**Six-axis collaborative robot arm**

**Who and why**
- Small factories that load machines and pack parts beside people, without a fenced cell.
- Staff teach the arm by hand and must see its state at the tool end.

**Performance**
- Payload 5 kg, its centre up to 80 mm straight out from the tool face.
- Reach 922 mm, shoulder axis to last axis.
- Every axis: 180°/s, and at least ±140° of travel.
- Repeatability ±0.05 mm.
- 8,000 hours at full load and reach, at an average of 60°/s.
- Average consumption 300 W.

**Size and surroundings**
- At most 25 kg, so that one fitter can place it.
- Foot within a 180 mm circle, cable plug excluded.
- Above the foot, no limb over 130 mm in diameter: it reaches through machine doors.
- Indoors to 40 °C, IP54.
- Nothing outside that snags sleeves or workpieces.

**Safety and service**
- To be assessed to ISO 10218-1.
- Holds its load when power fails, and can be moved without drive power to free a person.
- A faulty axis is changed on site with hand tools.

**Must fit**
- Table: four M8 bolts and, midway between them, two 8 mm dowels, all on a 132 mm circle.
- Tools: ISO 9409-1-50-4-M6, and an eight-pin M8 plug with 24 V, 1.5 A.
- Our control cabinet: one M23 lead with CAN data and three 48 V supplies: motors (15 A), always-on (2 A) and safety (1 A). Half a second after an emergency stop it cuts motors and safety.

**Volume and maker**
- 1,500 arms a year.
- We are a light-alloy and machining shop. Assembly is by hand at benches; heat treatment is bought outside. Tooling must suit a few thousand pieces a year.

The designer's answer:

**What the shoulder has to hold**

The payload sets everything. 5 kg at 922 mm is 45 N m, and with the links' own weight I estimate 102 N m at the shoulder. The worst pose turns the load outward. With 102 mm between the first and last wrist axes and the load's centre 180 mm from the last crossing, the lever beyond the first wrist axis is √(102² + 180²) = 207 mm. That adds 105 mm of reach and 5 N m, so the shoulder sees about 107 N m. The first wrist axis sees 49 N × 0.207 m = 10.1 N m, plus about 1.6 for the wrist itself: 11.7 N m. The base axis lifts nothing, but its bearing takes a little over 107 N m as tilt.

**Where the links go**

I stack a vertical base axis, three parallel axes and an offset wrist. A wrist whose three axes meet in one point is easier to calculate, but needs nested drives. The offset wrist lets one joint be repeated. The links are 425 and 395 mm, and the wrist's 102 mm completes the 922.

The forearm could lie in the upper arm's plane. At 140° of fold, though, the centre lines are only 68 mm apart 100 mm from the elbow, and tubes of Ø90 and Ø78 need 84. So the forearm runs 138 mm to the side, which leaves 54 mm between the tubes and brings its plane back through the base axis.

One joint size throughout would be simplest. Gear, motor and brake weigh 2.14 kg in the large size and 0.58 in the small. Three large ones in the wrist would add 4.7 kg at about 0.85 m, or 39 N m, and push the shoulder to 146. I use three large joints and three small.

**Gears that are nearly too small**

Planetary gears lose on play: three arc minutes at 922 mm is 0.8 mm. Strain wave gears have practically none, and come hollow with a crossed roller bearing. Size 25 is 110 mm across and goes into a Ø116 housing. The next size, about 140 mm, breaks the 130 mm limit. Size 14, at 70 mm, goes into Ø78.

Both work above their life ratings of 87 and 10 N m, but below their permitted means of 140 and 14. Life falls with the cube of torque. At 60°/s, or 1,000 rpm at the motor, half the gears' rated speed, the shoulder gets 10,000 × (87/107)³ × 2 = 10,700 hours and the wrist about 12,000. I accept that.

The large motor gives 1.5 N m × 100 × 0.8 = 120 N m and the small one 17, both rated without limit of time. 3,000 rpm through 100:1 is 180°/s. The spring-applied brakes hold 2 and 0.35 N m on the motor shafts, so 200 and 35 N m at the output.

A brake that drops at speed is the harshest case, about 250 N m. Twelve M4 screws at 3.7 kN between bearing plate and housing hold 12 × 3.7 kN × 0.15 × 43 mm = 286 N m by friction, and two hardened pins back them up. The gear's own peak rating is only 204 N m, and in the wrist it is 36 against a stop of about 44, so the supplier must confirm that both sizes bear this now and then.

**A joint that leaves in one piece**

I could build gear and motor straight into the housing, but then a repair in the field means open bearings and a lost calibration. Instead each joint is a module, run in and calibrated at the bench with its encoders and drive board. The housing slides over it and is screwed down from the cap side. Carrier and board are rounded squares, 72 mm in the large joint, and pass a 73 mm opening in the housing's web, with the screws beside their flats. To change an axis, the fitter props the links beyond it, removes ring and cap, pulls the branch plugs, undoes the web screws and draws the housing off. The output screws then lie open. The module's own leads must also be freed at their far end: under the next joint's cap, at the tool end or, for the base axis, under the foot, where they are soldered to the M23 socket.

**Housings, tubes and covers**

The housings are tees with 4 mm walls and a web inside. At 4,500 a year of each size, A356 cast in a steel mould suits them. The bore behind the cap's opening is wider than the opening, so no steel core could be drawn out, and a sand core forms the inside. The forearm's bend is made likewise. The foot has no such undercut but uses the same alloy and process. Castings go out for T6 treatment before machining.

The upper arm could be cast too. A drawn 6061 tube, Ø90 with a 4 mm wall, gives an even section and needs no mould. It is bonded and cross-pinned to turned flanges, whose screws hide under rubber collars. The forearm tube is bonded at the elbow but held by five flush M3 screws at the wrist, where it comes off. In a 250 N m stop its bored seat sees 250,000 / 10,850 = 23 MPa, and about three times that beside a pin hole, against a yield of some 240.

Motor cases, bearing plates and output flanges are turned from 6061 bar, and motor shafts from 42CrMo4. Caps and rings are moulded ABS. Each turning seam is 0.9 mm wide, with an acetal ring in it and a rubber lip behind it.

**Wires through the middle**

An outside cable would snag and would need a loop for every axis. All wires from link to link therefore run through the hollow shafts, inside a ground tube that also carries the output encoder's ring. In a large joint the wires twist over about 120 mm between two grommets, and lie straight at mid-travel.

The motor supply goes from board to board on AWG18 wire. The wrist's thinner wires have a 5 A fuse at the elbow. The safety supply feeds the brakes and, alone, the gate drivers, so once the cabinet opens it, the brakes close whatever the controllers do. To free a person, the cabinet must feed that supply with the motors' supply off, and one chosen brake opens; the brief doesn't say that it can, so I have to ask the buyer. If the electronics have failed, a button under each cap opens that joint's brake from the always-on supply, with the link propped first. A mains failure kills both supplies, so each arm is to come with a 48 V pack of 2 Ah, to hang charged beside it. It plugs into the base socket and feeds the always-on supply alone, for those buttons, through a 2 A fuse; at 1.2 A it lasts over an hour and a half.

At the tool end, a board makes 24 V for the tool socket, reads two teaching buttons and lights a silicone ring that also seals the joint.

**Building it**

Modules come first. The tube flanges are screwed to empty housings, where a straight driver reaches, and then the upper arm is bonded and pinned. I build upward from the foot and backward from the tool end, and the forearm then joins the two at elbow and wrist. Caps close last.

**Against the brief**

- Payload and offset: met at the motors' rated torque, 107 N m against 120 at the shoulder and 11.7 against 17 at the wrist. Whether they keep that torque in a joint at 65 °C isn't shown, and has to be worked out with their supplier. The base bearing's permitted tilt must be confirmed with the gear's supplier.
- Reach: met, 922 mm.
- Speed: met by gearing, 180°/s. Three axes lifting together at full speed draw an estimated 14.6 A of the 15 A, so the controller caps the sum.
- Travel: met by the joints themselves, ±160° at the elbow and ±175° elsewhere, but missed at the shoulder over a wide table, which stops the upper arm about 100° from upright. There are no hard stops; the controller must keep the arm off itself and the table. The full ±140° needs a 240 mm pedestal no wider than the foot (425 × cos 40° + 58 − 152 = 232 mm), stiff enough for the repeatability; its section and its bolts to table and foot have to be worked out.
- Repeatability: to be tested.
- Life: met by calculation for the gears, 10,700 hours against 8,000 at the worst joint; the output bearings' life under tilt has to be worked out, and wires and seals tested.
- Average 300 W: to be tested.
- Mass: met by estimate, 21.5 kg of 25.
- Foot: met, Ø158 over the socket, of 180.
- Limb diameter: met, 116 mm of 130. Along its axis, though, the elbow with the forearm beside it is 241 mm wide, which a machine door must allow for.
- 40 °C and IP54: to be tested. I expect the large bridges to run 17 K above their joint; they slow down over 85 °C. That lets a joint that hands guide reach 68 °C, and metal held for a minute burns at 51 °C. So the controller takes from each bridge's reading the rise that its current explains, and locks hand guiding while any housing comes out over 48 °C; a probe on the housings has to confirm that reckoning.
- Snagging: met along the arm; only the sockets at foot and tool end stand out.
- Teaching by hand and visible state: buttons and light ring provided, to be tested. After hard work, a joint over 48 °C must cool before the arm can be guided. How long that takes in a 40 °C room is still to be worked out, and I have to ask the buyer whether staff can wait.
- ISO 10218-1: missed as yet, since one fault could leave people unguarded. Each drive board needs a second, independent channel that watches current, speed and travel and can cut the safety supply to that board's gate drivers and brake: the brake alone may not hold against a driving motor. Its circuit and its place on the board have to be worked out before the arm is assessed. Contact forces must then be measured, since collisions are sensed from motor current alone.
- Holding without power: met by calculation, 200 N m against 107 and 35 against 11.7. Moving without drive power: open until the buyer confirms the cabinet's part and the pack is designed, then to be tested.
- Axis change on site: met in layout for five axes, to be tried; missed at the base axis, whose leads need plugs at the M23 socket in place of solder.
- Table, tool and cabinet connections: met in sizes and ratings; the brief gives no pin layout for either plug, so the buyer must confirm mine. Eight screw pockets interrupt the tool face's Ø63 rim, so a tool centred there bears only between them.
- Volume: the processes suit 1,500 a year.

The weak spots are the gears above their life rating, the twisting wires, whose life needs a test, and the forearm bend's spigot, whose lower half may freeze all at once. I'll X-ray the first castings.

Not yet in the model that follows:
- the second channel, which holds up its release;
- the pedestal, which holds up only arms on wide tables;
- the 48 V pack, without which nobody can be freed when the mains fail;
- the plugs at the M23 socket, without which the base axis can't be changed on site.

design.py (build123d, millimetres) builds the pieces and their assembly, and ends with product, the parts list, where each made piece names the folder of its shop programs. Its other words: bodies: what moves as one, the first standing still; joins: how the copies of a body hold; joints: a tree, each at 0 in the pose drawn; couples: gears, screws, belts and cables; order: each copy with the way it comes from, and how far; show: about six seconds of the product at work; stands: false if it is held, hung or bolted down; mounted: what a wall, door or bench holds; yearly: how many are made in a year; spec: the ratings, loads, sizes and flows of such a product; drives: what moves each axis; tools: tool points with their payload; unit: two parts of one bought reducer or screw; harnesses: wires and cables with their ends, holds and runs, cut to length. Part 1 of 2:

FILE: design.py
"""Six-axis collaborative arm: 5 kg payload, 922 mm reach, three large and three small strain wave joints."""

import math
from collections import namedtuple

from build123d import *


# Links
SHOULDER_HEIGHT = 152
UPPER_ARM = 425
FOREARM = 395
UPPER_ARM_ANGLE, FOREARM_ANGLE, WRIST_ANGLE = 40, 149.5, 130  # in the arm's plane, from +x

# Sizes that all joints share
SEAM, GAP_RING = 0.9, 0.5
WIPER, WIPER_GAP, WIPER_BITE = 5, 1.5, 0.3  # the lip seal behind each seam: depth of its seat, room round the gear, and how far its lip is bent back
CORD, THIN_CORD, SQUEEZED = 1.5, 1, 0.8  # O-ring sections, and the share that their seats leave
RECESS, FACE_PLAY = 3, 0.08  # pilot in every joint face, and its play on diameter
LEAD = 0.5  # lead-in chamfer
SLIP, BOND, PRESS = 0.04, 0.06, 0.03  # on diameter: play of a pilot, bond line, interference
DOWEL, DOWEL_LENGTH = 3, 8
TIGHT, SNUG, FREE = -0.02, 0.03, 0.1  # on a pin's diameter: its pressed, sliding and drilled holes
DIAMOND_LAND, DIAMOND_FLANK, DIAMOND_PLAY = 1, 30, 0.01  # a diamond pin's head: width of its lands, angle of its flats, and its g6 undersize
DIAMOND_NECK = (0.5, 0.1)  # length and depth of the undercut between its head and shank
STOCK = 1  # left on cast faces for machining
CAP_WALL, CAP_SKIRT, CAP_SEAT, CAP_LAP, CAP_PLAY = 2.5, 1.5, 2, 1.6, 0.6
PRY_SLOT = (8, 1, 1.2)  # width, depth and height of two slots in the cap's edge, under its ring
CARRIER, SPACER, SPACER_STUD, PILLAR_STUD, BOARD = 3, 4, 6, 4.5, 1.6
READER_SCREW, HUB_SCREW, HUB_SCREW_LENGTH = 2, 2, 3
MOTOR_HUB, TRACK, OUTPUT_HUB, READER_HEIGHT = 3, 4.7, 7.2, 7.5  # above the shaft's shoulder: the encoder hubs, both tracks, the carrier
HUB_SCREW_ANGLES = (0, 90)
CONE_TIP, CONE_HOLE = 0.5, 1.2  # the locating screw's point, and its hole in the cable tube
TUBE_COLLAR, TUBE_COLLAR_H = 0.8, 1  # the output encoder ring's seat: on diameter, and high
TUBE_BEARING, TUBE_PLAY, HUB_RELIEF = 4, 0.01, 0.5  # the encoder's bearing: its width, its play on the cable tube, and how far it lies back in the carrier
DECK_PLAY, NOTCH_CORNER = 0.5, 3.5  # room round carrier and board as they pass the housing's web; corners of their notch
READER_LENGTH, READER_WIDTH, READER_BOSS, READER_LEAD = 13.5, 20, 4, 12
READER_HOLES = [(READER_LENGTH - READER_BOSS / 2, side * (READER_WIDTH - READER_BOSS) / 2) for side in (-1, 1)]
PAD, PAD_PLACE = (24, 21, 4.5), (-15.5, -23.5)  # the thermal pad under a large board's bridge
BUSH, BUSH_LIP = 2.6, 0.8  # length of a cable bush and of each of its lips
PAIR_BORE, BUSH_WALL = 1.7, 1.1  # a bush has one bore for the supply and one for the data pair
MARK, MARK_DEPTH, MARK_LENGTH = 2, 0.6, 3  # zero marks at the seams
INDEX_HOLE, INDEX_BACK, INDEX_DEPTH = 2.5, 2.2, 2  # on the branch of a wrist housing the mark is a round hole beside the seam

# Metric threads: pitch, clearance hole
PITCH = {2: 0.4, 2.5: 0.45, 3: 0.5, 4: 0.7, 6: 1, 8: 1, 10: 0.75, 20: 1.5}
CLEAR = {2: 2.4, 2.5: 2.9, 3: 3.4, 4: 4.5, 8: 9}


class JointSize:
    """One size of joint. z runs from the face that the output bolts to toward the cap; x points along the housing's branch."""

    def __init__(self, **sizes):
        vars(self).update(sizes)
        self.step = 360 / self.bolts
        self.wave_z = self.spline_top - 0.5 - self.wave_h
        self.seal_z = self.spline_top + 1
        self.front_z = self.seal_z + self.seal_h + 0.5
        self.stator_z = self.front_z + self.bearing_h + 0.5 + self.winding
        self.rear_z = self.stator_z + self.stack + self.winding + 0.5
        self.case_top = self.rear_z + 1.5
        self.plate_top = self.case_top + self.plate
        self.web_top = self.plate_top + self.web
        self.encoder_z = self.plate_top + self.brake_h + 0.5
        self.carrier_z = self.encoder_z + READER_HEIGHT
        self.ring_seat = self.encoder_z + MOTOR_HUB + 0.5 + TUBE_COLLAR_H
        self.pillar = round(self.carrier_z - self.plate_top)
        self.board_z = self.carrier_z + CARRIER + SPACER
        self.bush_z = self.board_z - 0.2 - BUSH
        self.top = self.length - self.ring_h
        self.cap_seat_d = self.lip_d + CAP_LAP + 2 * SQUEEZED * CORD
        self.wiper_seat_d = self.gear_d + 2 * WIPER_GAP
        self.bore = self.d - 2 * self.wall
        self.tube_bore = self.tube_d - 2
        self.bush_hole, self.tube_bearing_d = self.tube_bore - 0.4, self.tube_d + 6
        self.orings = {"output": (self.brim_d + 2, CORD), "gear": (self.flex_d + 2, THIN_CORD), "cap": (self.lip_d + 1, CORD)}
        self.nose_d, self.track_d, self.tail_d = self.shaft_d - 2, self.shaft_d - 1, self.shaft_d - 0.5
        self.flats, self.end_d = self.shaft_d - 1.8, self.shaft_d - 2.2
        self.reader_r = self.tube_d / 2 + 4
        self.guide_z = self.carrier_z + CARRIER - self.guide_pin
        self.supply_x, self.pair_x = (PAIR_BORE + BUSH_WALL) / 2, -(self.bundle + BUSH_WALL) / 2
        self.motor_angle = self.guide_angle + 270


LARGE = JointSize(
    name="Large", d=116, length=138, branch_z=74, face=64, crotch=(6, 1.5), cap_d=94, ring_h=4, cap_circle=104, cap_m=2.5, cap_screw=6,
    wall=4, skirt_bore=111, throat=84, flange=14, web=6, pilot=4, lip_d=94, lip_h=9,
    gear=25, gear_d=110, gear_h=20, bolt_circle=102, bolts=12, m=4, brim_d=88, flex_d=61, wave_h=10,  # size 25 hat-type gear unit
    spline_d=85, spline_top=34, spline_circle=77, spline_angle=0, case_d=93, plate_d=94, plate=9, screws=(30, 55, 14),
    web_circle=86, web_angles=(20.5, 69.5, 80.5), web_pins=((43, 9.5), (43, 170.5)), torque_pin=12,
    stator_d=70, stack=22, winding=4, rotor_d=40, seat_d=28, shaft_bore=20, tube_d=17, tube_seat=16, tube_bearing=6703, bundle=4,
    bearing=6805, shaft_d=25, inner_ring=28.8, bearing_d=37, bearing_h=7, seal_d=32, seal_h=4,
    brake_d=72, brake_h=14, brake_circle=60, brake_m=3, brake_screw=16, brake_angle=140, reader_angle=180,
    guide_pin=40, guide_r=41.5, guide_angle=50, pillar_circle=82, pillar_angle=40, pillar_flats=6, board_m=3,
    deck=72, deck_r=12.5, notch=(32, 10), lead_slot=6, board_hole=14)
SMALL = JointSize(
    name="Small", d=78, length=100, branch_z=54, face=48, crotch=(8, 3), cap_d=61, ring_h=3.4, cap_circle=69, cap_m=2, cap_screw=5,
    wall=4, skirt_bore=72, throat=50, flange=12, web=5, pilot=3, lip_d=61, lip_h=5.5,
    gear=14, gear_d=70, gear_h=16.5, bolt_circle=64, bolts=8, m=3, brim_d=48, flex_d=35, wave_h=6.5,  # size 14 hat-type gear unit
    spline_d=50, spline_top=23.5, spline_circle=44, spline_angle=22.5, case_d=57, plate_d=61, plate=5.5, screws=(25, 40, 10),
    web_circle=55, web_angles=(9.5, 83), web_pins=((27.5, 0), (27, 180)), torque_pin=10,
    stator_d=38, stack=12, winding=4, rotor_d=23, seat_d=19, shaft_bore=13, tube_d=12, tube_seat=11, tube_bearing=6701, bundle=3.1,
    bearing=6803, shaft_d=17, inner_ring=19.9, bearing_d=26, bearing_h=5, seal_d=22, seal_h=3,
    brake_d=42, brake_h=10, brake_circle=33, brake_m=2, brake_screw=12, brake_angle=105, reader_angle=270,
    guide_pin=32, guide_r=25, guide_angle=54, pillar_circle=52, pillar_angle=41, pillar_flats=4.5, board_m=2.5,
    deck=48, deck_r=10, notch=(20.5, 6), lead_slot=4, board_hole=10)

# Foot
FOOT_D, FOOT_RIM, FOOT_CONE_D, FOOT_NECK = 149, 18, 145, 65
FOOT_H = SHOULDER_HEIGHT - LARGE.branch_z
FOOT_CIRCLE, FOOT_BOLT, FOOT_NOOK, FOOT_SEAT = 132, 8, 8.5, 19
NOOK_CENTRE = LARGE.d / 2 + 0.1 + FOOT_NOOK  # the recess runs out below the neck; it passes an ISO 7089 M8 washer, which floats 0.2 on its bolt
FOOT_BORES, FOOT_CEILING, FOOT_THROAT = (100, 94), 66, 50
COVER_D, COVER, COVER_CIRCLE = 120, 3, 110
COVER_SEAT = COVER + 0.5
COVER_SEAL_SEAT = COVER_SEAT + SQUEEZED * CORD
SOCKET_ANGLE, SOCKET_Z, SOCKET_SEAT, SOCKET_THREAD, SOCKET_LENGTH, SOCKET_COLLAR = 45, 34, 62, 20, 16, 26
EARTH_RADIUS, EARTH_ANGLE = 35, 100

# Upper arm and forearm
ARM_TUBE_D = 90
ARM_TUBE_BORE, ARM_TUBE_SEAT = 82, 83
ARM_FLANGE, ARM_SPIGOT, ARM_FLANGE_BORE = 6, 20, 74
ARM_PIN_ANGLES, ARM_PIN_Z = (0, 135, 225), 9  # cross pins under the collars clock and lock the bonded flanges; they fit one way only
ARM_TUBE = UPPER_ARM - 2 * (LARGE.face + ARM_FLANGE)
COLLAR_BAND, COLLAR, COLLAR_STRETCH = 10, 26, 2.3
COLLAR_GROOVE = (108.2, 1, 4)  # diameter, from, to
BEND_REACH, BEND_DROP, BEND_WALL = 76, LARGE.face, 4
BEND_SPIGOT, BEND_BORE = 36, 62
FORE_TUBE_BORE, FORE_TUBE_SEAT, FORE_FLANGE, FORE_FLANGE_BORE = 72, 73, 16, 56
FORE_TUBE = FOREARM - BEND_REACH - SMALL.face
FORE_PIN_ANGLES, FORE_PIN_Z = (-45, 45), 8  # flush cross pins on the far side clock and lock the bonded elbow end
FORE_SCREW_ANGLES, FORE_SCREW_SUNK = (-90, -45, 0, 45, 90), 0.1  # flush screws on the far side hold the wrist end, which comes off

# Tool end, measured outward from the seam of J6
TOOL_BASE, LIGHT_RING, TOOL_BODY, TOOL_LENGTH = 11, 3, 39, 46
LIGHT_RING_FREE = 3.6  # the ring is the seal between tool base and flange
TOOL_SPIGOT_D, TOOL_SEAT, TOOL_ROOM_D, TOOL_ROOM = 73, 9.5, 54, 32.5
TOOL_BOARD_D, TOOL_BOARD_CIRCLE, TOOL_BOARD_ANGLES, WINDOW = 52, 44, (67.5, 157.5, 292.5), 10
TOOL_DOWEL_ANGLE = 76  # clocks the flange to the tool base
ISO_RIM, ISO_CIRCLE, ISO_RECESS, ISO_RECESS_DEPTH, ISO_THREAD = 63, 50, 31.5, 8, 6  # ISO 9409-1-50-4-M6
PORT_Z, PORT_SEAT, PORT_D, PORT_LENGTH = 26.5, 37, 13, 11
BUTTON_THREAD, BUTTON_ANGLES = 10, (0, 135)
TOOL_SOCKET_THREAD, TOOL_SOCKET_ANGLE = 8, 225

UP = (Align.CENTER, Align.CENTER, Align.MIN)
DOWN = (Align.CENTER, Align.CENTER, Align.MAX)


# Features

def polar(radius, angle):
    return radius * math.cos(math.radians(angle)), radius * math.sin(math.radians(angle))


def circle(diameter, count, start=0):
    return [polar(diameter / 2, start + 360 * k / count) for k in range(count)]


def level(z, way=1):
    """The face at height z that looks up, or down."""
    return Plane((0, 0, z), (1, 0, 0), (0, 0, way))


def radial(radius, angle, z):
    """A face that looks away from the z axis."""
    return Plane((*polar(radius, angle), z), (0, 0, 1), (*polar(1, angle), 0))


def chamfered(profile):
    """Corners (diameter, z) or (diameter, z, chamfer) of a half section, as points (radius, z)."""
    corners = [Vector(p[0] / 2, p[1]) for p in profile]
    points = []
    for k, (p, here) in enumerate(zip(profile, corners)):
        sides = corners[k - 1], corners[(k + 1) % len(corners)]
        points += [here + (side - here).normalized() * p[2] for side in sides] if len(p) > 2 else [here]
    return [(p.X, p.Y) for p in points]


def section(profile):
    with BuildSketch(Plane.XZ) as sketch:
        Polygon(*chamfered(profile), align=None)
    return sketch.sketch


def sleeve(bore, outside, low, high, edge=None):
    """The half section of a plain ring."""
    corners = [(bore, low), (outside, low), (outside, high), (bore, high)]
    return [(*p, edge) if edge and p[0] else p for p in corners]


def round_piece(profile, holes=()):
    with BuildPart() as piece:
        revolve(section(profile), Axis.Z)
        drill(holes)
    return piece.part


# A pattern of like holes in a face. kind: drill, tap or ream; seat: a counterbore (diameter, depth); sink: a countersink's diameter.
Holes = namedtuple("Holes", "face points d depth kind blind seat sink", defaults=("drill", False, None, None))


def drill_size(h):
    """Diameter and full depth of the drill that goes first."""
    if h.kind == "tap":
        return h.d - PITCH[h.d], h.depth + 2.5 * PITCH[h.d]
    return (h.d - 0.2, h.depth + 0.7) if h.kind == "ream" else (h.d, h.depth)


def drill(patterns):
    for h in patterns:
        profile = [(h.d, -h.depth), (h.d, 0), (0, 0)]
        if h.seat:
            profile[1:2] = [(h.d, -h.seat[1]), (h.seat[0], -h.seat[1]), (h.seat[0], 0)]
        if h.sink:
            profile[1:2] = [(h.d, (h.d - h.sink) / 2), (h.sink, 0)]
        core, depth = drill_size(h)
        point = [(0, -depth - core / 2 / math.tan(math.radians(70))), (core, -depth), (core, -h.depth)]
        cutter = Solid.revolve(section((point if h.blind else [(0, -h.depth)]) + profile).face(), 360, Axis.Z)
        with Locations(h.face), Locations(*h.points):
            add(cutter, mode=Mode.SUBTRACT)


def bolt_points(j):
    return circle(j.bolt_circle, j.bolts, j.step / 2)


def dowel_point(j):
    return polar(j.bolt_circle / 2, j.step / 4 + 2 * j.step)


def face_holes(j, floor, depth, blind=True):
    """Threads and dowel hole in the floor of a joint face"""
    return [Holes(floor, bolt_points(j), j.m, depth, "tap", blind), Holes(floor, [dowel_point(j)], DOWEL + TIGHT, 3.5, "ream", True)]


def flange_holes(j, top):
    """The matching holes of what stands in a joint face"""
    return [Holes(level(top), bolt_points(j), CLEAR[j.m], top + RECESS), Holes(level(top), [dowel_point(j)], DOWEL + FREE, top + RECESS)]


def recess_profile(j, z=0):
    """From the rim of a joint face down into its pilot."""
    return [(j.gear_d, z, LEAD), (j.gear_d, z - RECESS)]


def recess_cutter(j):
    return round_piece([(0, -RECESS), (j.gear_d, -RECESS), (j.gear_d, -LEAD), (j.gear_d + 4 * LEAD, LEAD), (0, LEAD)])


def mark_radius(j):
    return j.d / 2 + MARK / 2 - MARK_DEPTH


def zero_mark(j, face, side=1):
    with Locations(face), Locations((side * mark_radius(j), 0)):
        Cylinder(MARK / 2, MARK_LENGTH, align=DOWN, mode=Mode.SUBTRACT)


# Housings

def branch_face(j):
    return Plane((j.face, 0, j.branch_z), (0, 0, -1), (1, 0, 0))


def tee(j, low, high, stub=0):
    """The skin of a housing: a barrel, and a branch of the same diameter that flows out of it."""
    r, blends = j.d / 2, []
    for side, crotch in zip((-1, 1), j.crotch):
        curves = []
        for angle in range(-90, 91, 6):
            c, s = polar(1, angle)
            mitre = Vector(r * c, r * s, j.branch_z + side * r * c)
            width = (crotch + (0.3 * r - crotch) * s * s) * math.tanh(4 * c)
            curves.append(Wire([Edge.make_bezier(mitre + (0, 0, side * width), mitre, (j.face, mitre.Y, mitre.Z), weights=[1, 1.5, 1])]))
        blends.append(Shell.make_loft(curves).face())
    rims = ShapeList(e for blend in blends for e in blend.edges() if e.length > j.d)
    root, mouth = (Wire(edges) for edges in rims.group_by(lambda e: round((e @ 0).X)))
    barrel = Solid.make_cylinder(r, high - low, Plane((0, 0, low), (-1, 0, 0), (0, 0, 1))).faces()
    wall = barrel.filter_by(GeomType.CYLINDER)[0].make_holes([root])
    neck = [Face.extrude(e, (stub, 0, 0)) for e in mouth.edges() if stub]
    return Solid(Shell([wall, *barrel.filter_by(GeomType.PLANE), *blends, *neck, Pos(X=stub) * Face(mouth)])).fix()


def deck_outline(j, more=0):
    """Carrier and drive board are rounded squares. The web's opening is the same, a little larger, and its screws stand beside the four flats."""
    with BuildSketch() as outline:
        RectangleRounded(j.deck + 2 * more, j.deck + 2 * more, j.deck_r + more)
    return outline.sketch


def housing_room(j, past=2):
    """The inside of a housing as cast; past: how far it runs out of the three openings"""
    neck, along = j.lip_d - 2 * STOCK, Plane((0, 0, j.branch_z), (0, 1, 0), (1, 0, 0))
    eye, under, over, back = j.deck / 2, j.plate_top - j.pilot, j.web_top + STOCK, j.face - j.flange
    opening = Pos(Z=under) * deck_outline(j, DECK_PLAY - STOCK)
    with BuildPart() as web:  # it bridges the branch; the wires pass over it into the throat
        with BuildSketch(level(under)):
            with Locations((back, 0)):
                Rectangle(2 * j.d, 2 * j.d, align=(Align.MAX, Align.CENTER))
            Circle(eye / 2, mode=Mode.SUBTRACT)
        extrude(amount=over - under)
    with BuildPart() as room:
        revolve(section([(0, -past), (j.bore, -past), (j.bore, under, 2), (eye, under), (eye, over), (j.bore, over, 2),
                         (j.bore, j.top - j.lip_h, 2), (neck, j.top - j.lip_h), (neck, j.top + past), (0, j.top + past)]), Axis.Z)
        with Locations(along):
            add(round_piece([(0, 0), (j.bore - 0.6, 0), (j.bore - 0.6, back, 2), (j.throat, back, 2), (j.throat, j.face + past), (0, j.face + past)]))
        add(web.part, mode=Mode.SUBTRACT)
        extrude(opening, over - under)
    return room.part


def web_points(j):
    return [polar(j.web_circle / 2, half + side * angle) for half in (0, 180) for side in (-1, 1) for angle in j.web_angles]


def web_pin_points(j):
    """Two pins in the bearing plate clock the housing, one way only, and carry the torque into it."""
    return [polar(*pin) for pin in j.web_pins]


def guide_points(j):
    """Two long pins through the bearing plate take the motor case's torque, and centre the carrier one way only."""
    return [polar(j.guide_r, j.guide_angle), polar(j.guide_r + 0.5, j.guide_angle + 180)]


def pillar_points(j):
    return circle(j.pillar_circle, 4, j.pillar_angle)


def cap_points(j):
    return circle(j.cap_circle, 4, 45)


def skirt_top(j):
    return j.gear_h + j.m + 1.5


def housing_holes(j):
    web = level(j.web_top)
    return [Holes(web, web_points(j), CLEAR[j.m], j.web),
            Holes(web, web_pin_points(j), j.m + SNUG, j.web, "ream"),
            Holes(level(j.top), cap_points(j), j.cap_m, j.cap_screw - cap_screw_seat(j) + 0.7, "tap", True),
            *face_holes(j, branch_face(j).offset(-RECESS), j.flange - RECESS + 1.5)]


def index_holes(j):
    return [Holes(level(j.branch_z - j.d / 2 - 1, -1), [(j.face - INDEX_BACK, 0)], INDEX_HOLE, INDEX_DEPTH + 1, blind=True)] * (j is SMALL)


def make_housing(j):
    mouth, wiper_z, pilot_z, cap_z = j.wiper_seat_d, SEAM + WIPER, j.plate_top - j.pilot, j.top - CAP_SEAT
    opening = Pos(Z=j.plate_top) * deck_outline(j, DECK_PLAY)
    with BuildPart() as housing:
        add(tee(j, SEAM, j.top))
        add(housing_room(j), mode=Mode.SUBTRACT)
        # Seal seat, skirt round the gear, pilot for the module, the web's faces, and the cap's opening and seat
        revolve(section([(0, SEAM - LEAD), (mouth + 4 * LEAD, SEAM - LEAD), (mouth, SEAM + LEAD), (mouth, wiper_z), (j.skirt_bore, wiper_z),
                         (j.skirt_bore, skirt_top(j)), (j.plate_d + 4 * LEAD, skirt_top(j)), (j.plate_d + 4 * LEAD, pilot_z - LEAD), (j.plate_d, pilot_z + LEAD),
                         (j.plate_d, j.plate_top), (j.deck / 2, j.plate_top), (j.deck / 2, j.web_top), (j.lip_d, j.web_top), (j.lip_d, cap_z),
                         (j.cap_seat_d, cap_z), (j.cap_seat_d, j.top - 0.3), (j.cap_seat_d + 1.2, j.top + 0.3), (0, j.top + 0.3)]), Axis.Z, mode=Mode.SUBTRACT)
        with Locations(branch_face(j)):
            add(recess_cutter(j), mode=Mode.SUBTRACT)
        extrude(opening, j.web, mode=Mode.SUBTRACT)
        drill(housing_holes(j) + index_holes(j))
        zero_mark(j, level(SEAM, -1), -1)
        if j is LARGE:
            zero_mark(j, branch_face(j))
    return housing.part


def cap_screw_seat(j):
    return j.ring_h - 1.6


def make_cap_ring(j):
    with BuildPart() as ring:
        revolve(section([(j.cap_d, 0), (j.d, 0), (j.d - 0.2, j.ring_h), (j.cap_d + 0.1, j.ring_h)]), Axis.Z)
        fillet(ring.edges().filter_by(GeomType.CIRCLE).group_by(Axis.Z)[-1].sort_by(SortBy.RADIUS)[-1], 1.2)
        with Locations(level(j.ring_h)), Locations(*cap_points(j)):
            CounterBoreHole(CLEAR[j.cap_m] / 2, j.cap_m + 0.1, j.ring_h - cap_screw_seat(j))
    return ring.part


def pry_slots(j):
    width, depth, height = PRY_SLOT
    blade = Pos(0, (j.cap_d - CAP_PLAY) / 2 - depth, j.ring_h - 1.2) * Box(width, j.d, height, align=(Align.CENTER, Align.MIN, Align.MAX), mode=Mode.PRIVATE)
    return [blade, Rot(Z=180) * blade]


def make_cap(j):
    """Its rim stands in the housing's seat, inside an O-ring; the cap ring holds both down."""
    crown, rim = j.cap_d - CAP_PLAY, j.lip_d + CAP_LAP
    inside, ceiling = crown - 2 * CAP_SKIRT, j.ring_h - CAP_WALL
    with BuildPart() as cap:
        revolve(section([(0, ceiling), (inside - 0.2, ceiling, 0.5), (inside, -CAP_SEAT), (rim, -CAP_SEAT), (rim - 0.05, -0.1, 0.3),
                         (crown, -0.1), (crown - 0.1, j.ring_h, 0.3), (0, j.ring_h)]), Axis.Z)
        add(pry_slots(j), mode=Mode.SUBTRACT)
    return cap.part


def make_gap_ring(j):
    return round_piece(sleeve(j.gear_d + 0.3, j.d - 0.6, 0, GAP_RING))


def seam_seal_profile(j):
    back, lip = j.wiper_seat_d - BOND, j.gear_d - 2 * WIPER_BITE
    root = WIPER - 1.8
    return [(lip + 0.8, 0.2), (lip + 2, 0.2), (lip + 2.9, root), (back, root), (back, WIPER, 0.2), (lip + 1.2, WIPER), (lip + 1.1, root), (lip, 0.9)]


def make_seam_seal(j):
    """Bonded in the housing's skirt. Its greased lip, drawn free, faces the seam and runs on the gear's ground outer ring"""
    return round_piece(seam_seal_profile(j))


# Made pieces of a joint module

def bush_rib(j, z):
    """From above: the rib in a bore that lies between the lips of a cable bush."""
    low, high = z + BUSH_LIP, z + BUSH - BUSH_LIP
    return [(j.tube_bore + 1, high), (j.bush_hole, high), (j.bush_hole, low), (j.tube_bore + 1, low)]


def output_flange_profile(j):
    rim, spigot, hub = j.gear_d - FACE_PLAY, j.brim_d - SLIP, j.tube_d + 8
    socket = j.tube_d - PRESS
    return [*bush_rib(j, -RECESS), (j.tube_bore + 1, -RECESS, 0.3), (rim, -RECESS, LEAD), (rim, 0), (spigot, 0), (spigot, 2, LEAD), (hub, 2),
            (hub, j.tube_seat, LEAD), (socket, j.tube_seat, LEAD), (socket, 0), (j.tube_bore + 1, 0)]


def make_output_flange(j):
    return round_piece(output_flange_profile(j), flange_holes(j, 0))


def cable_tube_profile(j):
    """Its collar passes through the motor shaft, and seats the output encoder ring just above it."""
    collar, journal, low, end = j.tube_d + TUBE_COLLAR, j.tube_d - TUBE_PLAY, j.ring_seat - TUBE_COLLAR_H, j.bush_z - 0.4
    return [(j.tube_bore, 0, 0.3), (j.tube_d, 0, 0.3), (j.tube_d, low), (collar, low), (collar, j.ring_seat), (journal, j.ring_seat),
            (journal, end, 0.3), (j.tube_bore, end, 0.3)]


def cable_tube_holes(j):
    return [Holes(radial(j.tube_d / 2, HUB_SCREW_ANGLES[0], j.encoder_z + output_hub(j).z), [(0, 0)], CONE_HOLE, 1.5)]


def make_cable_tube(j):
    return round_piece(cable_tube_profile(j), cable_tube_holes(j))


def motor_case_profile(j):
    low, seat, room, floor, nest = j.spline_top - 2.5, j.stator_d + BOND, j.stator_d - 2, j.front_z + j.bearing_h, j.bearing_d + 0.02
    return [(j.spline_d + SLIP, low, LEAD), (j.case_d - 0.4, low, LEAD), (j.case_d - 0.4, j.case_top, LEAD), (seat, j.case_top, 0.3), (seat, j.stator_z),
            (room, j.stator_z), (room, floor), (nest, floor, LEAD), (nest, j.front_z), (j.seal_d, j.front_z, 0.3), (j.seal_d, j.seal_z),
            (j.shaft_d + 2, j.seal_z), (j.shaft_d + 2, j.spline_top), (j.spline_d + SLIP, j.spline_top)]


def spline_points(j):
    return circle(j.spline_circle, j.bolts, j.spline_angle)


def spline_pin_angles(j):
    """The case's pilot centres the gear; two diamond pins, their lands across the radius, only clock it and take its torque."""
    return [j.spline_angle + j.step / 2 + half for half in (0, 180)]


def spline_pin_points(j):
    return [polar(j.spline_circle / 2, angle) for angle in spline_pin_angles(j)]


def motor_case_holes(j):
    top = level(j.case_top)
    return [Holes(top, spline_points(j), CLEAR[j.m], j.case_top - j.spline_top),
            Holes(top, guide_points(j), j.m + SNUG, j.case_top - j.guide_z + 0.5, "ream", True),
            Holes(level(j.spline_top, -1), [(x, -y) for x, y in spline_pin_points(j)], j.m + TIGHT, j.torque_pin / 2, "ream", True)]


def lead_slots(j, *starts):
    """Slots that run outward from (radius, angle): a lead is laid in from the side, with its plug on."""
    with BuildSketch() as slots:
        for radius, angle in starts:
            SlotCenterPoint(polar(radius + j.d / 4, angle), polar(radius, angle), j.lead_slot)
    return slots.sketch


def motor_lead(j):
    """It rises at a corner, through bearing plate, carrier and board, and so passes the web with them."""
    return j.guide_r, j.motor_angle


def case_slot(j):
    """Start and depth of the slot by which the motor's lead leaves its case."""
    return (j.stator_d / 2 - j.lead_slot, j.motor_angle), j.winding + 3


def gear_groove(j):
    """Mean diameter, width and depth of the groove for the O-ring on the circular spline."""
    return sum(j.orings["gear"]), 1.5 * THIN_CORD, SQUEEZED * THIN_CORD


def make_motor_case(j):
    start, depth = case_slot(j)
    slot = Pos(Z=j.case_top - depth) * lead_slots(j, start)
    mean, wide, deep = gear_groove(j)
    with BuildPart() as case:
        revolve(section(motor_case_profile(j)), Axis.Z)
        revolve(section(sleeve(mean - wide, mean + wide, j.spline_top, j.spline_top + deep)), Axis.Z, mode=Mode.SUBTRACT)
        drill(motor_case_holes(j))
        extrude(slot, depth, mode=Mode.SUBTRACT)
    return case.part


def bearing_plate_profile(j):
    rim, spigot, floor, lip = j.plate_d - SLIP, j.stator_d + BOND - SLIP, j.rear_z + j.bearing_h + 1, j.bearing_d - 5
    return [(j.bearing_d, j.rear_z, LEAD), (spigot, j.rear_z, 0.3), (spigot, j.case_top), (rim, j.case_top, 0.3), (rim, j.plate_top, LEAD),
            (lip, j.plate_top), (lip, floor), (j.bearing_d, floor)]


def brake_points(j):
    return circle(j.brake_circle, 4, j.spline_angle + j.step / 2)


def bearing_plate_holes(j):
    top = level(j.plate_top)
    return [Holes(top, spline_points(j), CLEAR[j.m], j.plate, seat=(2 * j.m, j.m + 0.5)),
            Holes(top, web_points(j), j.m, j.plate, "tap"),
            Holes(top, guide_points(j) + web_pin_points(j), j.m + TIGHT, j.plate, "ream"),
            Holes(top, pillar_points(j), j.board_m, j.plate, "tap"),
            Holes(top, brake_points(j), j.brake_m, j.plate_top - j.rear_z, "tap")]


def make_bearing_plate(j):
    slot = Pos(Z=j.case_top) * lead_slots(j, motor_lead(j))
    with BuildPart() as plate:
        revolve(section(bearing_plate_profile(j)), Axis.Z)
        drill(bearing_plate_holes(j))
        extrude(slot, j.plate, mode=Mode.SUBTRACT)
    return plate.part


def motor_shaft_profile(j):
    nose, journal, collar, end = j.nose_d + PRESS, j.shaft_d + 0.01, j.seat_d + 2, j.encoder_z + MOTOR_HUB
    front, rear = j.front_z + j.bearing_h, j.rear_z + j.bearing_h + 0.5
    shoulder = j.wave_z + j.wave_h  # a long cone leads the seal on to its track, which passes freely through the bearing
    return [(j.shaft_bore, j.wave_z, 0.2), (nose, j.wave_z, 0.3), (nose, shoulder), (j.track_d - 0.3, shoulder), (j.track_d, shoulder + 1),
            (j.track_d, j.front_z - 0.5), (journal, j.front_z), (journal, front),
            (j.seat_d, front), (j.seat_d, j.stator_z - 2), (collar, j.stator_z - 2), (collar, j.stator_z), (j.seat_d - BOND, j.stator_z),
            (j.seat_d - BOND, j.rear_z, 0.3), (journal, j.rear_z), (journal, rear - 0.5), (j.tail_d, rear), (j.tail_d, j.encoder_z),
            (j.end_d, j.encoder_z), (j.end_d, end, 0.3), (j.shaft_bore, end)]


def make_motor_shaft(j):
    with BuildPart() as shaft:
        revolve(section(motor_shaft_profile(j)), Axis.Z)
        with Locations(level(j.plate_top)), PolarLocations(j.flats / 2, 2):  # the brake disc floats on two flats
            Box(j.shaft_d, j.shaft_d, j.brake_h + 1, align=(Align.MIN, Align.CENTER, Align.MIN), mode=Mode.SUBTRACT)
    return shaft.part


def reader_place(j):
    return Pos(Z=j.carrier_z) * Rot(Z=j.reader_angle) * Pos(X=j.reader_r)


def reader_points(j):
    return [tuple((reader_place(j) * Pos(*p)).position)[:2] for p in READER_HOLES]


def carrier_slots(j):
    return motor_lead(j), (j.brake_d / 2 + j.lead_slot / 2, j.brake_angle), (j.reader_r + READER_LEAD, j.reader_angle)


def board_slots(j):
    return *carrier_slots(j)[:2], ((j.deck - j.lead_slot) / 2, j.reader_angle)


def notches(j, slots):
    """What carrier and drive board leave free. The wires from the branch rise through the wide notch; those of motor, brake and reader have a slot each."""
    (edge, half), outline, leads = j.notch, deck_outline(j), lead_slots(j, *slots)
    with BuildSketch() as gaps:
        Circle(j.d)
        add(outline, mode=Mode.SUBTRACT)
        add(leads)
        with Locations((edge, 0)):
            RectangleRounded(j.deck / 2, 2 * half, NOTCH_CORNER, align=(Align.MIN, Align.CENTER))
    return gaps.sketch


def carrier_profile(j):
    """Its hub holds the cable tube's bearing and, above that, the upper bush."""
    hub, seat, relief, roof = j.tube_bearing_d + 3, j.tube_bearing_d + 0.02, j.tube_bearing_d - 2, j.bush_z + BUSH_LIP - j.carrier_z
    rim, floor, top = j.lip_d - 1, HUB_RELIEF + TUBE_BEARING, roof + BUSH - 2 * BUSH_LIP
    return [(2 * j.reader_r, 0), (rim, 0), (rim, CARRIER), (hub, CARRIER), (hub, top, LEAD), (j.bush_hole, top), (j.bush_hole, roof),
            (relief, roof), (relief, floor), (seat, floor), (seat, HUB_RELIEF, 0.3), (2 * j.reader_r, HUB_RELIEF)]


def carrier_holes(j):
    top = level(CARRIER)
    return [Holes(top, pillar_points(j), CLEAR[j.board_m], CARRIER), Holes(top, reader_points(j), CLEAR[READER_SCREW], CARRIER),
            Holes(top, guide_points(j), j.m + SNUG, CARRIER, "ream")]


def make_carrier(j):
    gaps = notches(j, carrier_slots(j))
    with BuildPart() as carrier:
        revolve(section(carrier_profile(j)), Axis.Z)
        extrude(gaps, CARRIER, mode=Mode.SUBTRACT)
        drill(carrier_holes(j))
    return carrier.part


# Molex Nano-Fit sockets stand on two pegs: the middle between them, the way that the socket faces, and their distance
PEG = 1.7
PEGGED = {"Large": {"J8": ((11, 23.8), 270, 2.5)},
          "Small": {"J1": ((-11.4, 12), 0, 2.5), "J2": ((11.5, 11.6), 270, 2.5), "J3": ((4.2, -14), 0, 5)}}


def make_drive_board(j):
    gaps = notches(j, board_slots(j))
    pegs = [Vector(middle) + polar(side * span / 2, facing + 90) for middle, facing, span in PEGGED[j.name].values() for side in (-1, 1)]
    with BuildPart() as board:
        revolve(section(sleeve(j.board_hole, j.lip_d, 0, BOARD)), Axis.Z)
        extrude(gaps, BOARD, mode=Mode.SUBTRACT)
        drill([Holes(level(BOARD), pillar_points(j), j.board_m + 0.2, BOARD), Holes(level(BOARD), pegs, PEG, BOARD)])
    return board.part


# Bought pieces of a joint module

def raceway(j, play):
    """The crossed rollers and their track as one vee"""
    d, z = j.spline_d + play, j.gear_h / 2 + 2
    return [(d, z - j.m), (d + 2 * j.m, z), (d, z + j.m)]


def make_flexspline(j):
    """Flexspline, its brim and the output bearing's outer ring."""
    top, groove, ring = j.spline_top - 0.5, sum(j.orings["output"]), j.spline_d + 0.1
    return round_piece([(j.brim_d, 0, 0.3), (groove - 2, 0), (groove - 2, 1.2), (groove + 2, 1.2), (groove + 2, 0), (j.gear_d, 0), (j.gear_d, j.gear_h, 0.2), (ring, j.gear_h),
                        *raceway(j, 0.1)[::-1], (ring, 3.3), (j.flex_d + 1.2, 3.3), (j.flex_d + 1.2, top), (j.flex_d, top), (j.flex_d, 2.6), (j.brim_d, 2.6)],
                       [Holes(level(j.gear_h), bolt_points(j), CLEAR[j.m], j.gear_h), Holes(level(3), [dowel_point(j)], DOWEL + FREE, 3)])


def make_circular_spline(j):
    """Circular spline and the output bearing's inner ring."""
    return round_piece([(j.flex_d + 3, 4), (j.spline_d, 4), *raceway(j, 0), (j.spline_d, j.spline_top, 0.3), (j.flex_d + 1.4, j.spline_top),
                        (j.flex_d + 1.4, j.wave_z), (j.flex_d + 3, j.wave_z)],
                       [Holes(level(j.spline_top), spline_points(j), j.m, 8), Holes(level(j.spline_top), spline_pin_points(j), j.m + SNUG, j.torque_pin / 2 + 0.5)])


def make_wave_generator(j):
    return round_piece(sleeve(j.nose_d, j.flex_d - 0.1, 0, j.wave_h, 0.1))


def make_stator(j):
    bore, coil = j.rotor_d + 0.8, j.stator_d - 3
    return round_piece([(bore + 1, -j.winding, 1), (coil, -j.winding, 1), (coil, 0), (j.stator_d, 0, 0.3), (j.stator_d, j.stack), (coil, j.stack),
                        (coil, j.stack + j.winding, 1), (bore + 1, j.stack + j.winding, 1), (bore + 1, j.stack), (bore, j.stack), (bore, 0), (bore + 1, 0)])


def make_rotor(j):
    return round_piece(sleeve(j.seat_d, j.rotor_d, 0, j.stack + 1, 0.3))


def ball_track(d, width, depth):
    """The balls and their track as one vee"""
    return [(d, 0), (d, width / 2 - depth), (d - 2 * depth, width / 2), (d, width / 2 + depth), (d, width)]


def inner_ring(bore, track, width, depth):
    return round_piece([(bore, 0, 0.3), *ball_track(track, width, depth), (bore, width, 0.3)])


def outer_ring(outside, track, width, depth):
    return round_piece([(outside, 0, 0.3), (outside, width, 0.3), *ball_track(track + 0.1, width, depth)[::-1]])


def make_inner_ring(j):
    return inner_ring(j.shaft_d, j.inner_ring, j.bearing_h, 1)


def make_outer_ring(j):
    return outer_ring(j.bearing_d, j.inner_ring, j.bearing_h, 1)


def make_encoder_inner_ring(j):
    return inner_ring(j.tube_d, j.tube_d + 2.6, TUBE_BEARING, 0.6)


def make_encoder_outer_ring(j):
    return outer_ring(j.tube_bearing_d, j.tube_d + 2.6, TUBE_BEARING, 0.6)


def make_lip_seal(j):
    lip = j.track_d - 0.2
    return round_piece([(lip, 0.3), (lip + 2, 0.3), (lip + 2, j.seal_h - 1), (j.seal_d - 2, j.seal_h - 1), (j.seal_d - 2, 0), (j.seal_d + 0.1, 0),
                        (j.seal_d + 0.1, j.seal_h), (lip + 1, j.seal_h), (lip, 1)])


def make_wave_spring(j):
    """Drawn at its free height, 0.6 more than its room."""
    strip, rise, r = 0.3, 1.3, j.bearing_d / 2
    crest = [(r * k / 4, rise / 2 * (1 + math.cos(math.pi * k / 2)) - 0.3) for k in range(-4, 5)]
    with BuildPart() as spring:
        with BuildSketch(Plane.XZ):
            with BuildLine():
                under, over = Spline(*crest), Spline(*[(x, z + strip) for x, z in crest])
                Line(under @ 0, over @ 0)
                Line(under @ 1, over @ 1)
            make_face()
        extrude(amount=r, both=True)
        revolve(section(sleeve(j.bearing_d - 4.4, j.bearing_d - 0.4, -1, 2)), Axis.Z, mode=Mode.INTERSECT)
    return spring.part


def brake_seat(j):
    return j.brake_h - j.brake_m - 0.5


def make_brake(j):
    """Friction plate, armature and magnet body."""
    bore, slot = j.shaft_d + 4, j.brake_circle - 2 * j.brake_m
    return round_piece([(bore, 0), (j.brake_d, 0), (j.brake_d, j.brake_h, LEAD), (bore, j.brake_h), (bore, 3.6), (slot, 3.6), (slot, 1.4), (bore, 1.4)],
                       [Holes(level(j.brake_h), brake_points(j), CLEAR[j.brake_m], j.brake_h, seat=(2 * j.brake_m + 0.2, j.brake_h - brake_seat(j)))])


def make_brake_disc(j):
    with BuildPart() as disc:
        with BuildSketch(level(1.5)):
            Circle(j.tail_d / 2 + 0.04)
            Rectangle(j.flats + 0.06, j.brake_d, mode=Mode.INTERSECT)
        hub, rim = j.shaft_d + 3, j.brake_circle - 2 * j.brake_m - 1
        bore = extrude(amount=5, mode=Mode.PRIVATE)
        revolve(section([(0, 1.5), (rim, 1.5), (rim, 3.5), (hub, 3.5), (hub, 6.5), (0, 6.5)]), Axis.Z)
        add(bore, mode=Mode.SUBTRACT)
    return disc.part


# The motor's encoder sets the position; the output's tells which of the motor's hundred turns it is in.
# An encoder ring's hub: the shaft that it grips, its outside, and the height of its two set screws
Hub = namedtuple("Hub", "shaft d z")


def motor_hub(j):
    return Hub(j.end_d, j.tube_d + 28, MOTOR_HUB / 2)


def output_hub(j):
    return Hub(j.tube_d - TUBE_PLAY, j.tube_d + 6.5, OUTPUT_HUB - 1.4)


def hub_holes(hub):
    return [Holes(radial(hub.d / 2, angle, hub.z), [(0, 0)], HUB_SCREW, hub.d / 2) for angle in HUB_SCREW_ANGLES]


def make_motor_encoder_ring(j):
    hub = motor_hub(j)
    bore, track = hub.shaft + 0.02, hub.d - 10
    return round_piece([(bore, 0, 0.1), (hub.d, 0), (hub.d, TRACK), (track, TRACK), (track, MOTOR_HUB), (bore, MOTOR_HUB)], hub_holes(hub))


def make_output_encoder_ring(j):
    """A step in its bore sits on the cable tube's collar, which sets its track level with the motor's."""
    hub, track, step, seat = output_hub(j), j.tube_d + 16, j.tube_d + TUBE_COLLAR + 0.2, j.ring_seat - j.encoder_z
    low = seat - TUBE_COLLAR_H
    return round_piece([(step, low, 0.3), (track, low), (track, TRACK), (hub.d, TRACK), (hub.d, OUTPUT_HUB), (j.tube_d, OUTPUT_HUB), (j.tube_d, seat, 0.1), (step, seat)],
                       hub_holes(hub))


def set_screw(tip):
    with BuildPart() as screw:
        revolve(section([(0, -HUB_SCREW_LENGTH), (HUB_SCREW, -HUB_SCREW_LENGTH, (HUB_SCREW - tip) / 2), (HUB_SCREW, 0), (0, 0)]), Axis.Z)
        with BuildSketch():
            RegularPolygon(0.9 / 2, 6, major_radius=False)
        extrude(amount=-1.2, mode=Mode.SUBTRACT)
    return screw.part


def make_hub_screw():
    return set_screw(1.5)


def make_locating_screw():
    """Its cone seats in the cable tube's hole, and clocks the output encoder ring without play."""
    return set_screw(CONE_TIP)


def make_encoder_reader():
    with BuildPart() as reader:
        with BuildSketch():
            RectangleRounded(READER_LENGTH, READER_WIDTH, 1, align=(Align.MIN, Align.CENTER))
        extrude(amount=-1.4)
        with Locations((2, 0), (7.5, 0)):  # a chip over each ring
            Box(4, 5, 2.3, align=DOWN)
        with Locations(*READER_HOLES):
            Cylinder(READER_BOSS / 2 - 0.1, 4.5, align=DOWN)
            Hole(READER_SCREW / 2)
    return reader.part


# Heat leaves the bridge through its vias (1.6 K/W), the pad (1.3), the carrier (0.5) and four aluminium pillars (1.8) for the bearing plate and the housing.
# With the air's share, the shoulder's 4.8 W warm it by 17 K: 82 C in a joint at 65. The controller reads the bridge's thermistor and slows down over 85.
def make_thermal_pad():
    """Drawn at its free thickness."""
    with BuildPart() as pad:
        Box(*PAD, align=UP)
    return pad.part


def make_oring(bore, cord):
    with BuildPart() as ring:
        Torus((bore + cord) / 2, cord / 2)
    return ring.part


def make_vee_ring(j):
    """Stretched on the cable tube; its lip runs on the end of motor shaft and wave generator, and keeps the grease out of the shaft."""
    d = j.tube_d
    return round_piece([(d - 0.5, -4.5), (d + 4.5, -4.5), (d + 6, -2.1), (d + 1.2, -1.8), (d + 5.8, -0.3), (d + 5, 0.3), (d - 0.5, -1.3)])


def make_cable_bush(j):
    lip, neck = j.tube_bore + 0.8, j.bush_hole + 0.2
    with BuildPart() as bush:
        revolve(section([(0, 0), (lip, 0, 0.3), (lip, BUSH_LIP), (neck, BUSH_LIP), (neck, BUSH - BUSH_LIP), (lip, BUSH - BUSH_LIP), (lip, BUSH, 0.3), (0, BUSH)]), Axis.Z)
        drill([Holes(level(BUSH), [(j.supply_x, 0)], j.bundle, BUSH), Holes(level(BUSH), [(j.pair_x, 0)], PAIR_BORE, BUSH)])
    return bush.part


def hexagon_pillar(j, height, stud, depth):
    with BuildPart() as pillar:
        with BuildSketch():
            RegularPolygon(j.pillar_flats / 2, 6, major_radius=False)
        extrude(amount=height)
        Cylinder(j.board_m / 2, stud, align=DOWN)
        drill([Holes(level(height), [(0, 0)], j.board_m, depth)])
    return pillar.part


def make_pillar(j):
    return hexagon_pillar(j, j.pillar, PILLAR_STUD, 6)


def make_spacer(j):
    return hexagon_pillar(j, SPACER, SPACER_STUD, SPACER - 1)


def make_dowel(d=DOWEL, length=DOWEL_LENGTH):
    return round_piece(sleeve(0, d, 0, length, d / 10))


def make_diamond_pin(j):
    """Its round shank is pressed into the motor case. Four flats free the head along x, and leave two lands that bear in the gear's hole"""
    head, neck, edge, slope = j.m - DIAMOND_PLAY, j.m - 2 * DIAMOND_NECK[1], j.m / 10, math.tan(math.radians(DIAMOND_FLANK))
    low, high = j.torque_pin / 2, j.torque_pin / 2 + DIAMOND_NECK[0]
    waist = (DIAMOND_LAND + slope * math.sqrt(head ** 2 - DIAMOND_LAND ** 2)) / 2
    with BuildPart() as pin:
        revolve(section([(0, 0), (head, 0, edge), (head, low), (neck, low), (neck, high), (j.m, high), (j.m, j.torque_pin, edge), (0, j.torque_pin)]), Axis.Z)
        with BuildSketch():
            Circle(j.m)
            Polygon((waist, 0), (0, waist / slope), (-waist, 0), (0, -waist / slope), align=None, mode=Mode.SUBTRACT)
        extrude(amount=low, mode=Mode.SUBTRACT)
    return pin.part


# Head diameter, head height and key size
HEADS = {("ISO4762", 2): (3.8, 2, 1.5), ("ISO4762", 3): (5.5, 3, 2.5), ("ISO4762", 4): (7, 4, 3), ("ISO7380", 2.5): (4.7, 1.4, 1.5),
         ("ISO7380", 3): (5.7, 1.65, 2), ("ISO7045", 2): (4, 1.6, 1.5), ("ISO10642", 3): (6.72, 1.86, 2)}
SINK = 6.8  # countersink for ISO 10642 M3

def make_screw(standard, m, length):
    head, high, key = HEADS[standard, m]
    top = 0 if standard == "ISO10642" else high
    crown = {"ISO4762": [(m, 0), (head, 0), (head, high, m / 10)], "ISO10642": [(m, -high), (head, 0)]}
    dome = [(m, 0), (head, 0), (head, 0.3 * high), (0.85 * head, 0.7 * high), (0.55 * head, high)]
    with BuildPart() as screw:
        revolve(section([(0, -length), (m, -length, m / 10), *crown.get(standard, dome), (0, top)]), Axis.Z)
        with BuildSketch(level(top)):
            if standard == "ISO7045":
                Rectangle(key + 0.5, 0.5)
                Rectangle(0.5, key + 0.5)
            else:
                RegularPolygon(key / 2, 6, major_radius=False)
        extrude(amount=-0.55 * high, mode=Mode.SUBTRACT)
    return screw.part


# Foot

def foot_profile():
    seal = FOOT_BORES[0] + 2 * CORD + 0.4
    return [(COVER_D + 0.6, 0, 0.3), (FOOT_D, 0, LEAD), (FOOT_D, FOOT_RIM, 1), (FOOT_CONE_D, FOOT_RIM), (LARGE.d, FOOT_NECK), (LARGE.d, FOOT_H, 0.3),
            *recess_profile(LARGE, FOOT_H), (FOOT_THROAT, FOOT_H - RECESS, LEAD), (FOOT_THROAT, FOOT_CEILING), (FOOT_BORES[1], FOOT_CEILING, 3),
            (FOOT_BORES[0], COVER_SEAL_SEAT), (seal, COVER_SEAL_SEAT), (seal, COVER_SEAT), (COVER_D + 0.6, COVER_SEAT)]


def nook_corners():
    """One bolt recess: a right-angled vee round the bolt, from flank to flank."""
    x, y = polar(FOOT_NOOK, 135)
    x += NOOK_CENTRE
    return (x + 20, y + 20), (x, y), (x, -y), (x + 20, -y - 20)


SOCKET_FACE = radial(SOCKET_SEAT, SOCKET_ANGLE, SOCKET_Z)
COVER_POINTS = circle(COVER_CIRCLE, 4, 22.5)
EARTH_POINT = polar(EARTH_RADIUS, -EARTH_ANGLE)


def foot_holes():
    return [*face_holes(LARGE, level(FOOT_H - RECESS).rotated((0, 0, 90)), 8),
            Holes(level(FOOT_SEAT), circle(FOOT_CIRCLE, 4), CLEAR[FOOT_BOLT], FOOT_SEAT),
            Holes(level(0, -1), circle(FOOT_CIRCLE, 2, 45), 8, 8, "ream", True),
            Holes(level(COVER_SEAT, -1), COVER_POINTS, 3, 6, "tap", True),
            Holes(level(FOOT_CEILING, -1), [EARTH_POINT], 4, FOOT_H - RECESS - FOOT_CEILING, "tap"),
            Holes(SOCKET_FACE.offset(10), [(0, 0)], SOCKET_THREAD, 28, "tap", seat=(SOCKET_COLLAR + 2, 10))]


def make_foot():
    a, b, c, d = nook_corners()
    with BuildSketch() as nook:
        with BuildLine():
            Polyline(b, a, d, c)
            ThreePointArc(b, (NOOK_CENTRE - FOOT_NOOK, 0), c)
        make_face()
    with BuildPart() as foot:
        revolve(section(foot_profile()), Axis.Z)
        with BuildSketch(level(FOOT_SEAT)):
            with PolarLocations(0, 4):
                add(nook.sketch)
        extrude(amount=FOOT_H, dir=(0, 0, 1), mode=Mode.SUBTRACT)
        drill(foot_holes())
        zero_mark(LARGE, level(FOOT_H).rotated((0, 0, 90)))
    return foot.part


def foot_cover_holes():
    return [Holes(level(COVER), COVER_POINTS, CLEAR[3], COVER, sink=SINK)]


def make_foot_cover():
    return round_piece(sleeve(0, COVER_D, 0, COVER), foot_cover_holes())


def make_socket(thread, length, collar, nose, height):
    """A round panel socket that screws into its wall."""
    return round_piece([(0, -length), (thread, -length, LEAD), (thread, 0), (collar, 0), (collar, height / 4, 0.3), (nose, height / 4), (nose, height, 0.3),
                        (0.8 * nose, height), (0.8 * nose, height / 2), (0, height / 2)])


def make_base_socket():
    return make_socket(SOCKET_THREAD, SOCKET_LENGTH, SOCKET_COLLAR, 23, 16)  # takes an M23 plug


# Upper arm

def link_tube(outside, bore, seat, length, depths):
    """Drawn tube with a bored seat at each end."""
    low, high = depths[0], length - depths[1]
    return [*sleeve(seat, outside, 0, length, LEAD), (seat, high), (bore, high), (bore, low), (seat, low)]


def pin_holes(diameter, angles, heights, d, depth):
    return [Holes(radial(diameter / 2, angle, z), [(0, 0)], d, depth, "ream") for z in heights for angle in angles]


def arm_tube_profile():
    return link_tube(ARM_TUBE_D, ARM_TUBE_BORE, ARM_TUBE_SEAT, ARM_TUBE, [ARM_SPIGOT + 1] * 2)


def arm_tube_holes():
    return pin_holes(ARM_TUBE_D, ARM_PIN_ANGLES, (ARM_PIN_Z, ARM_TUBE - ARM_PIN_Z), DOWEL + SNUG, 5)


def make_upper_arm_tube():
    return round_piece(arm_tube_profile(), arm_tube_holes())


def arm_flange_profile():
    rim, spigot, top = LARGE.gear_d - FACE_PLAY, ARM_TUBE_SEAT - 2 * BOND, ARM_FLANGE + ARM_SPIGOT
    return [(ARM_FLANGE_BORE, -RECESS, 1), (rim, -RECESS, LEAD), (rim, ARM_FLANGE, 0.3), (spigot, ARM_FLANGE), (spigot, top, 1), (ARM_FLANGE_BORE, top, 1)]


def arm_flange_pin_holes():
    return pin_holes(ARM_TUBE_SEAT, ARM_PIN_ANGLES, [ARM_FLANGE + ARM_PIN_Z], DOWEL + TIGHT, 5)


def make_arm_flange():
    floor, low, high = COLLAR_GROOVE
    with BuildPart() as flange:
        revolve(section(arm_flange_profile()), Axis.Z)
        revolve(section(sleeve(floor, LARGE.d, low, high)), Axis.Z, mode=Mode.SUBTRACT)
        drill(flange_holes(LARGE, ARM_FLANGE) + arm_flange_pin_holes())
    return flange.part


def make_collar():
    """A rubber boot over the flange screws; it is stretched over the flange, and its bead lies in the groove."""
    groove, low, high = COLLAR_GROOVE
    band, lip, floor = LARGE.gear_d + 0.2, ARM_TUBE_D - COLLAR_STRETCH, groove - COLLAR_STRETCH
    return round_piece([(band, 0), (LARGE.d, 0, LEAD), (LARGE.d, COLLAR_BAND, 1), (ARM_TUBE_D + 3, COLLAR), (lip, COLLAR), (lip, COLLAR - 0.8),
                        (band, ARM_FLANGE + LARGE.m + 0.5), (band, high), (floor, high, 0.2), (floor, low + 1), (band, low)])


# Forearm. The bend has J3's face at z = 0, and leaves along x.

BEND_END = Plane((BEND_REACH, 0, -BEND_DROP), (0, 0, -1), (1, 0, 0))


def horn(wall=0):
    """A reducing bend through round sections; with a wall, the room inside it."""
    def half_section(angle, side):
        c, s = polar(1, angle)
        centre, outward = Vector(BEND_REACH * (1 - c), 0, -BEND_DROP * s), Vector(-LARGE.d / 2 * c, 0, -SMALL.d / 2 * s)
        spokes = outward.normalized(), Vector(0, side, 0), -outward.normalized()
        return Wire([Edge.make_three_point_arc(*[centre + spoke * (outward.length - wall) for spoke in spokes])])

    sides = [Shell.make_loft([half_section(angle, side) for angle in range(0, 91, 10)]).face() for side in (-1, 1)]
    ends = [Face(Wire([e for side in sides for e in side.edges() if abs(end.to_local_coords(e @ 0.5).Z) < 0.01])) for end in (Plane.XY, BEND_END)]
    return Solid(Shell(sides + ends)).fix()


def bend_room(past=2):
    """The inside of the bend as cast"""
    with BuildPart() as room:
        add(horn(BEND_WALL))
        with Locations((BEND_REACH - 6, 0, -LARGE.flange - 1)):
            Box(300, 300, 300, align=(Align.MAX, Align.CENTER, Align.MAX), mode=Mode.INTERSECT)
        fillet(room.faces().filter_by(GeomType.PLANE).edges(), 2)
        with Locations(level(past)):
            Cylinder(LARGE.throat / 2, past + LARGE.flange + 3, align=DOWN)
        with Locations(BEND_END.offset(-8)):
            Cylinder(BEND_BORE / 2, 8 + BEND_SPIGOT + past, align=UP)
    return room.part


def bend_side_holes():
    return [h._replace(face=Plane(BEND_END.location * h.face.location)) for h in pin_holes(FORE_TUBE_SEAT, FORE_PIN_ANGLES, [FORE_PIN_Z], DOWEL + TIGHT, 6)]


def bend_face_holes():
    return face_holes(LARGE, level(-RECESS), 8)


def make_forearm_bend():
    spigot = FORE_TUBE_SEAT - 2 * BOND
    with BuildPart() as bend:
        add(horn())
        with Locations(BEND_END):
            add(round_piece([(0, -1), (spigot, -1), (spigot, BEND_SPIGOT, 1), (0, BEND_SPIGOT)]))
        add(bend_room(), mode=Mode.SUBTRACT)
        add(recess_cutter(LARGE), mode=Mode.SUBTRACT)
        drill(bend_face_holes() + bend_side_holes())
        zero_mark(LARGE, level(0))
    return bend.part


def fore_tube_profile():
    return link_tube(SMALL.d, FORE_TUBE_BORE, FORE_TUBE_SEAT, FORE_TUBE, (BEND_SPIGOT + 1, FORE_FLANGE + 1))


def fore_tube_pin_holes():
    return pin_holes(SMALL.d, FORE_PIN_ANGLES, [FORE_PIN_Z], DOWEL + SNUG, 4)


def fore_tube_screw_holes():
    return [Holes(radial(SMALL.d / 2, angle, FORE_TUBE - FORE_FLANGE / 2), [(0, 0)], CLEAR[SMALL.m], 4, sink=SINK + 2 * FORE_SCREW_SUNK) for angle in FORE_SCREW_ANGLES]


def fore_tube_holes():
    return fore_tube_pin_holes() + fore_tube_screw_holes()


def make_forearm_tube():
    return round_piece(fore_tube_profile(), fore_tube_holes())


def fore_flange_profile():
    pilot, spigot, bore = SMALL.gear_d - FACE_PLAY, FORE_TUBE_SEAT - SLIP, FORE_FLANGE_BORE
    return [(bore, -RECESS, 1), (pilot, -RECESS, LEAD), (pilot, 0), (spigot, 0), (spigot, FORE_FLANGE, 0.3), (bore, FORE_FLANGE, 1)]


def fore_flange_side_holes():
    wall = (FORE_TUBE_SEAT - FORE_FLANGE_BORE) / 2
    return [Holes(radial(FORE_TUBE_SEAT / 2, 180 + angle, FORE_FLANGE / 2), [(0, 0)], SMALL.m, wall + 0.5, "tap") for angle in FORE_SCREW_ANGLES]


def make_forearm_flange():
    return round_piece(fore_flange_profile(), flange_holes(SMALL, FORE_FLANGE) + fore_flange_side_holes())


# Tool end. The tool base has J6's face at z = 0 and lies below it; the tool flange is drawn face up.

TOOL_CLOCK = SMALL.step / 2  # the flange's screws stand between those of the gear
TOOL_DOWEL = polar(SMALL.bolt_circle / 2, TOOL_DOWEL_ANGLE)
TOOL_BOARD_POINTS = [polar(TOOL_BOARD_CIRCLE / 2, angle) for angle in TOOL_BOARD_ANGLES]


def tool_base_profile():
    return [(TOOL_SPIGOT_D, -TOOL_BASE, 0.3), (SMALL.d, -TOOL_BASE, 0.2), (SMALL.d, 0, 0.3), *recess_profile(SMALL),
            (20, -RECESS, LEAD), (20, -TOOL_SEAT, LEAD), (TOOL_SPIGOT_D, -TOOL_SEAT)]


def tool_base_holes():
    seat, depth = level(-TOOL_SEAT, -1), TOOL_SEAT - RECESS
    return [*face_holes(SMALL, level(-RECESS).rotated((0, 0, TOOL_CLOCK)), depth, False),
            Holes(seat, bolt_points(SMALL), SMALL.m, depth, "tap"), Holes(seat, TOOL_BOARD_POINTS, SMALL.board_m, depth, "tap"),
            Holes(seat, [TOOL_DOWEL], DOWEL + TIGHT, depth, "ream")]


def make_tool_base():
    with BuildPart() as base:
        revolve(section(tool_base_profile()), Axis.Z)
        drill(tool_base_holes())
        zero_mark(SMALL, level(0))  # in line with a button and the tool face's dowel hole
    return base.part


def tool_flange_profile():
    spigot, shoulder, rim = TOOL_SPIGOT_D - SLIP, TOOL_BASE + LIGHT_RING, ISO_RIM - 0.02
    return [(0, TOOL_SEAT), (spigot, TOOL_SEAT, 0.3), (spigot, shoulder), (SMALL.d, shoulder, 0.2), (SMALL.d, TOOL_BODY, 1), (rim, TOOL_BODY),
            (rim, TOOL_LENGTH, LEAD), (0, TOOL_LENGTH)]


TOOL_SCREW_SEAT = TOOL_SEAT + 24.5
PORTS = [(angle, BUTTON_THREAD) for angle in BUTTON_ANGLES] + [(TOOL_SOCKET_ANGLE, TOOL_SOCKET_THREAD)]
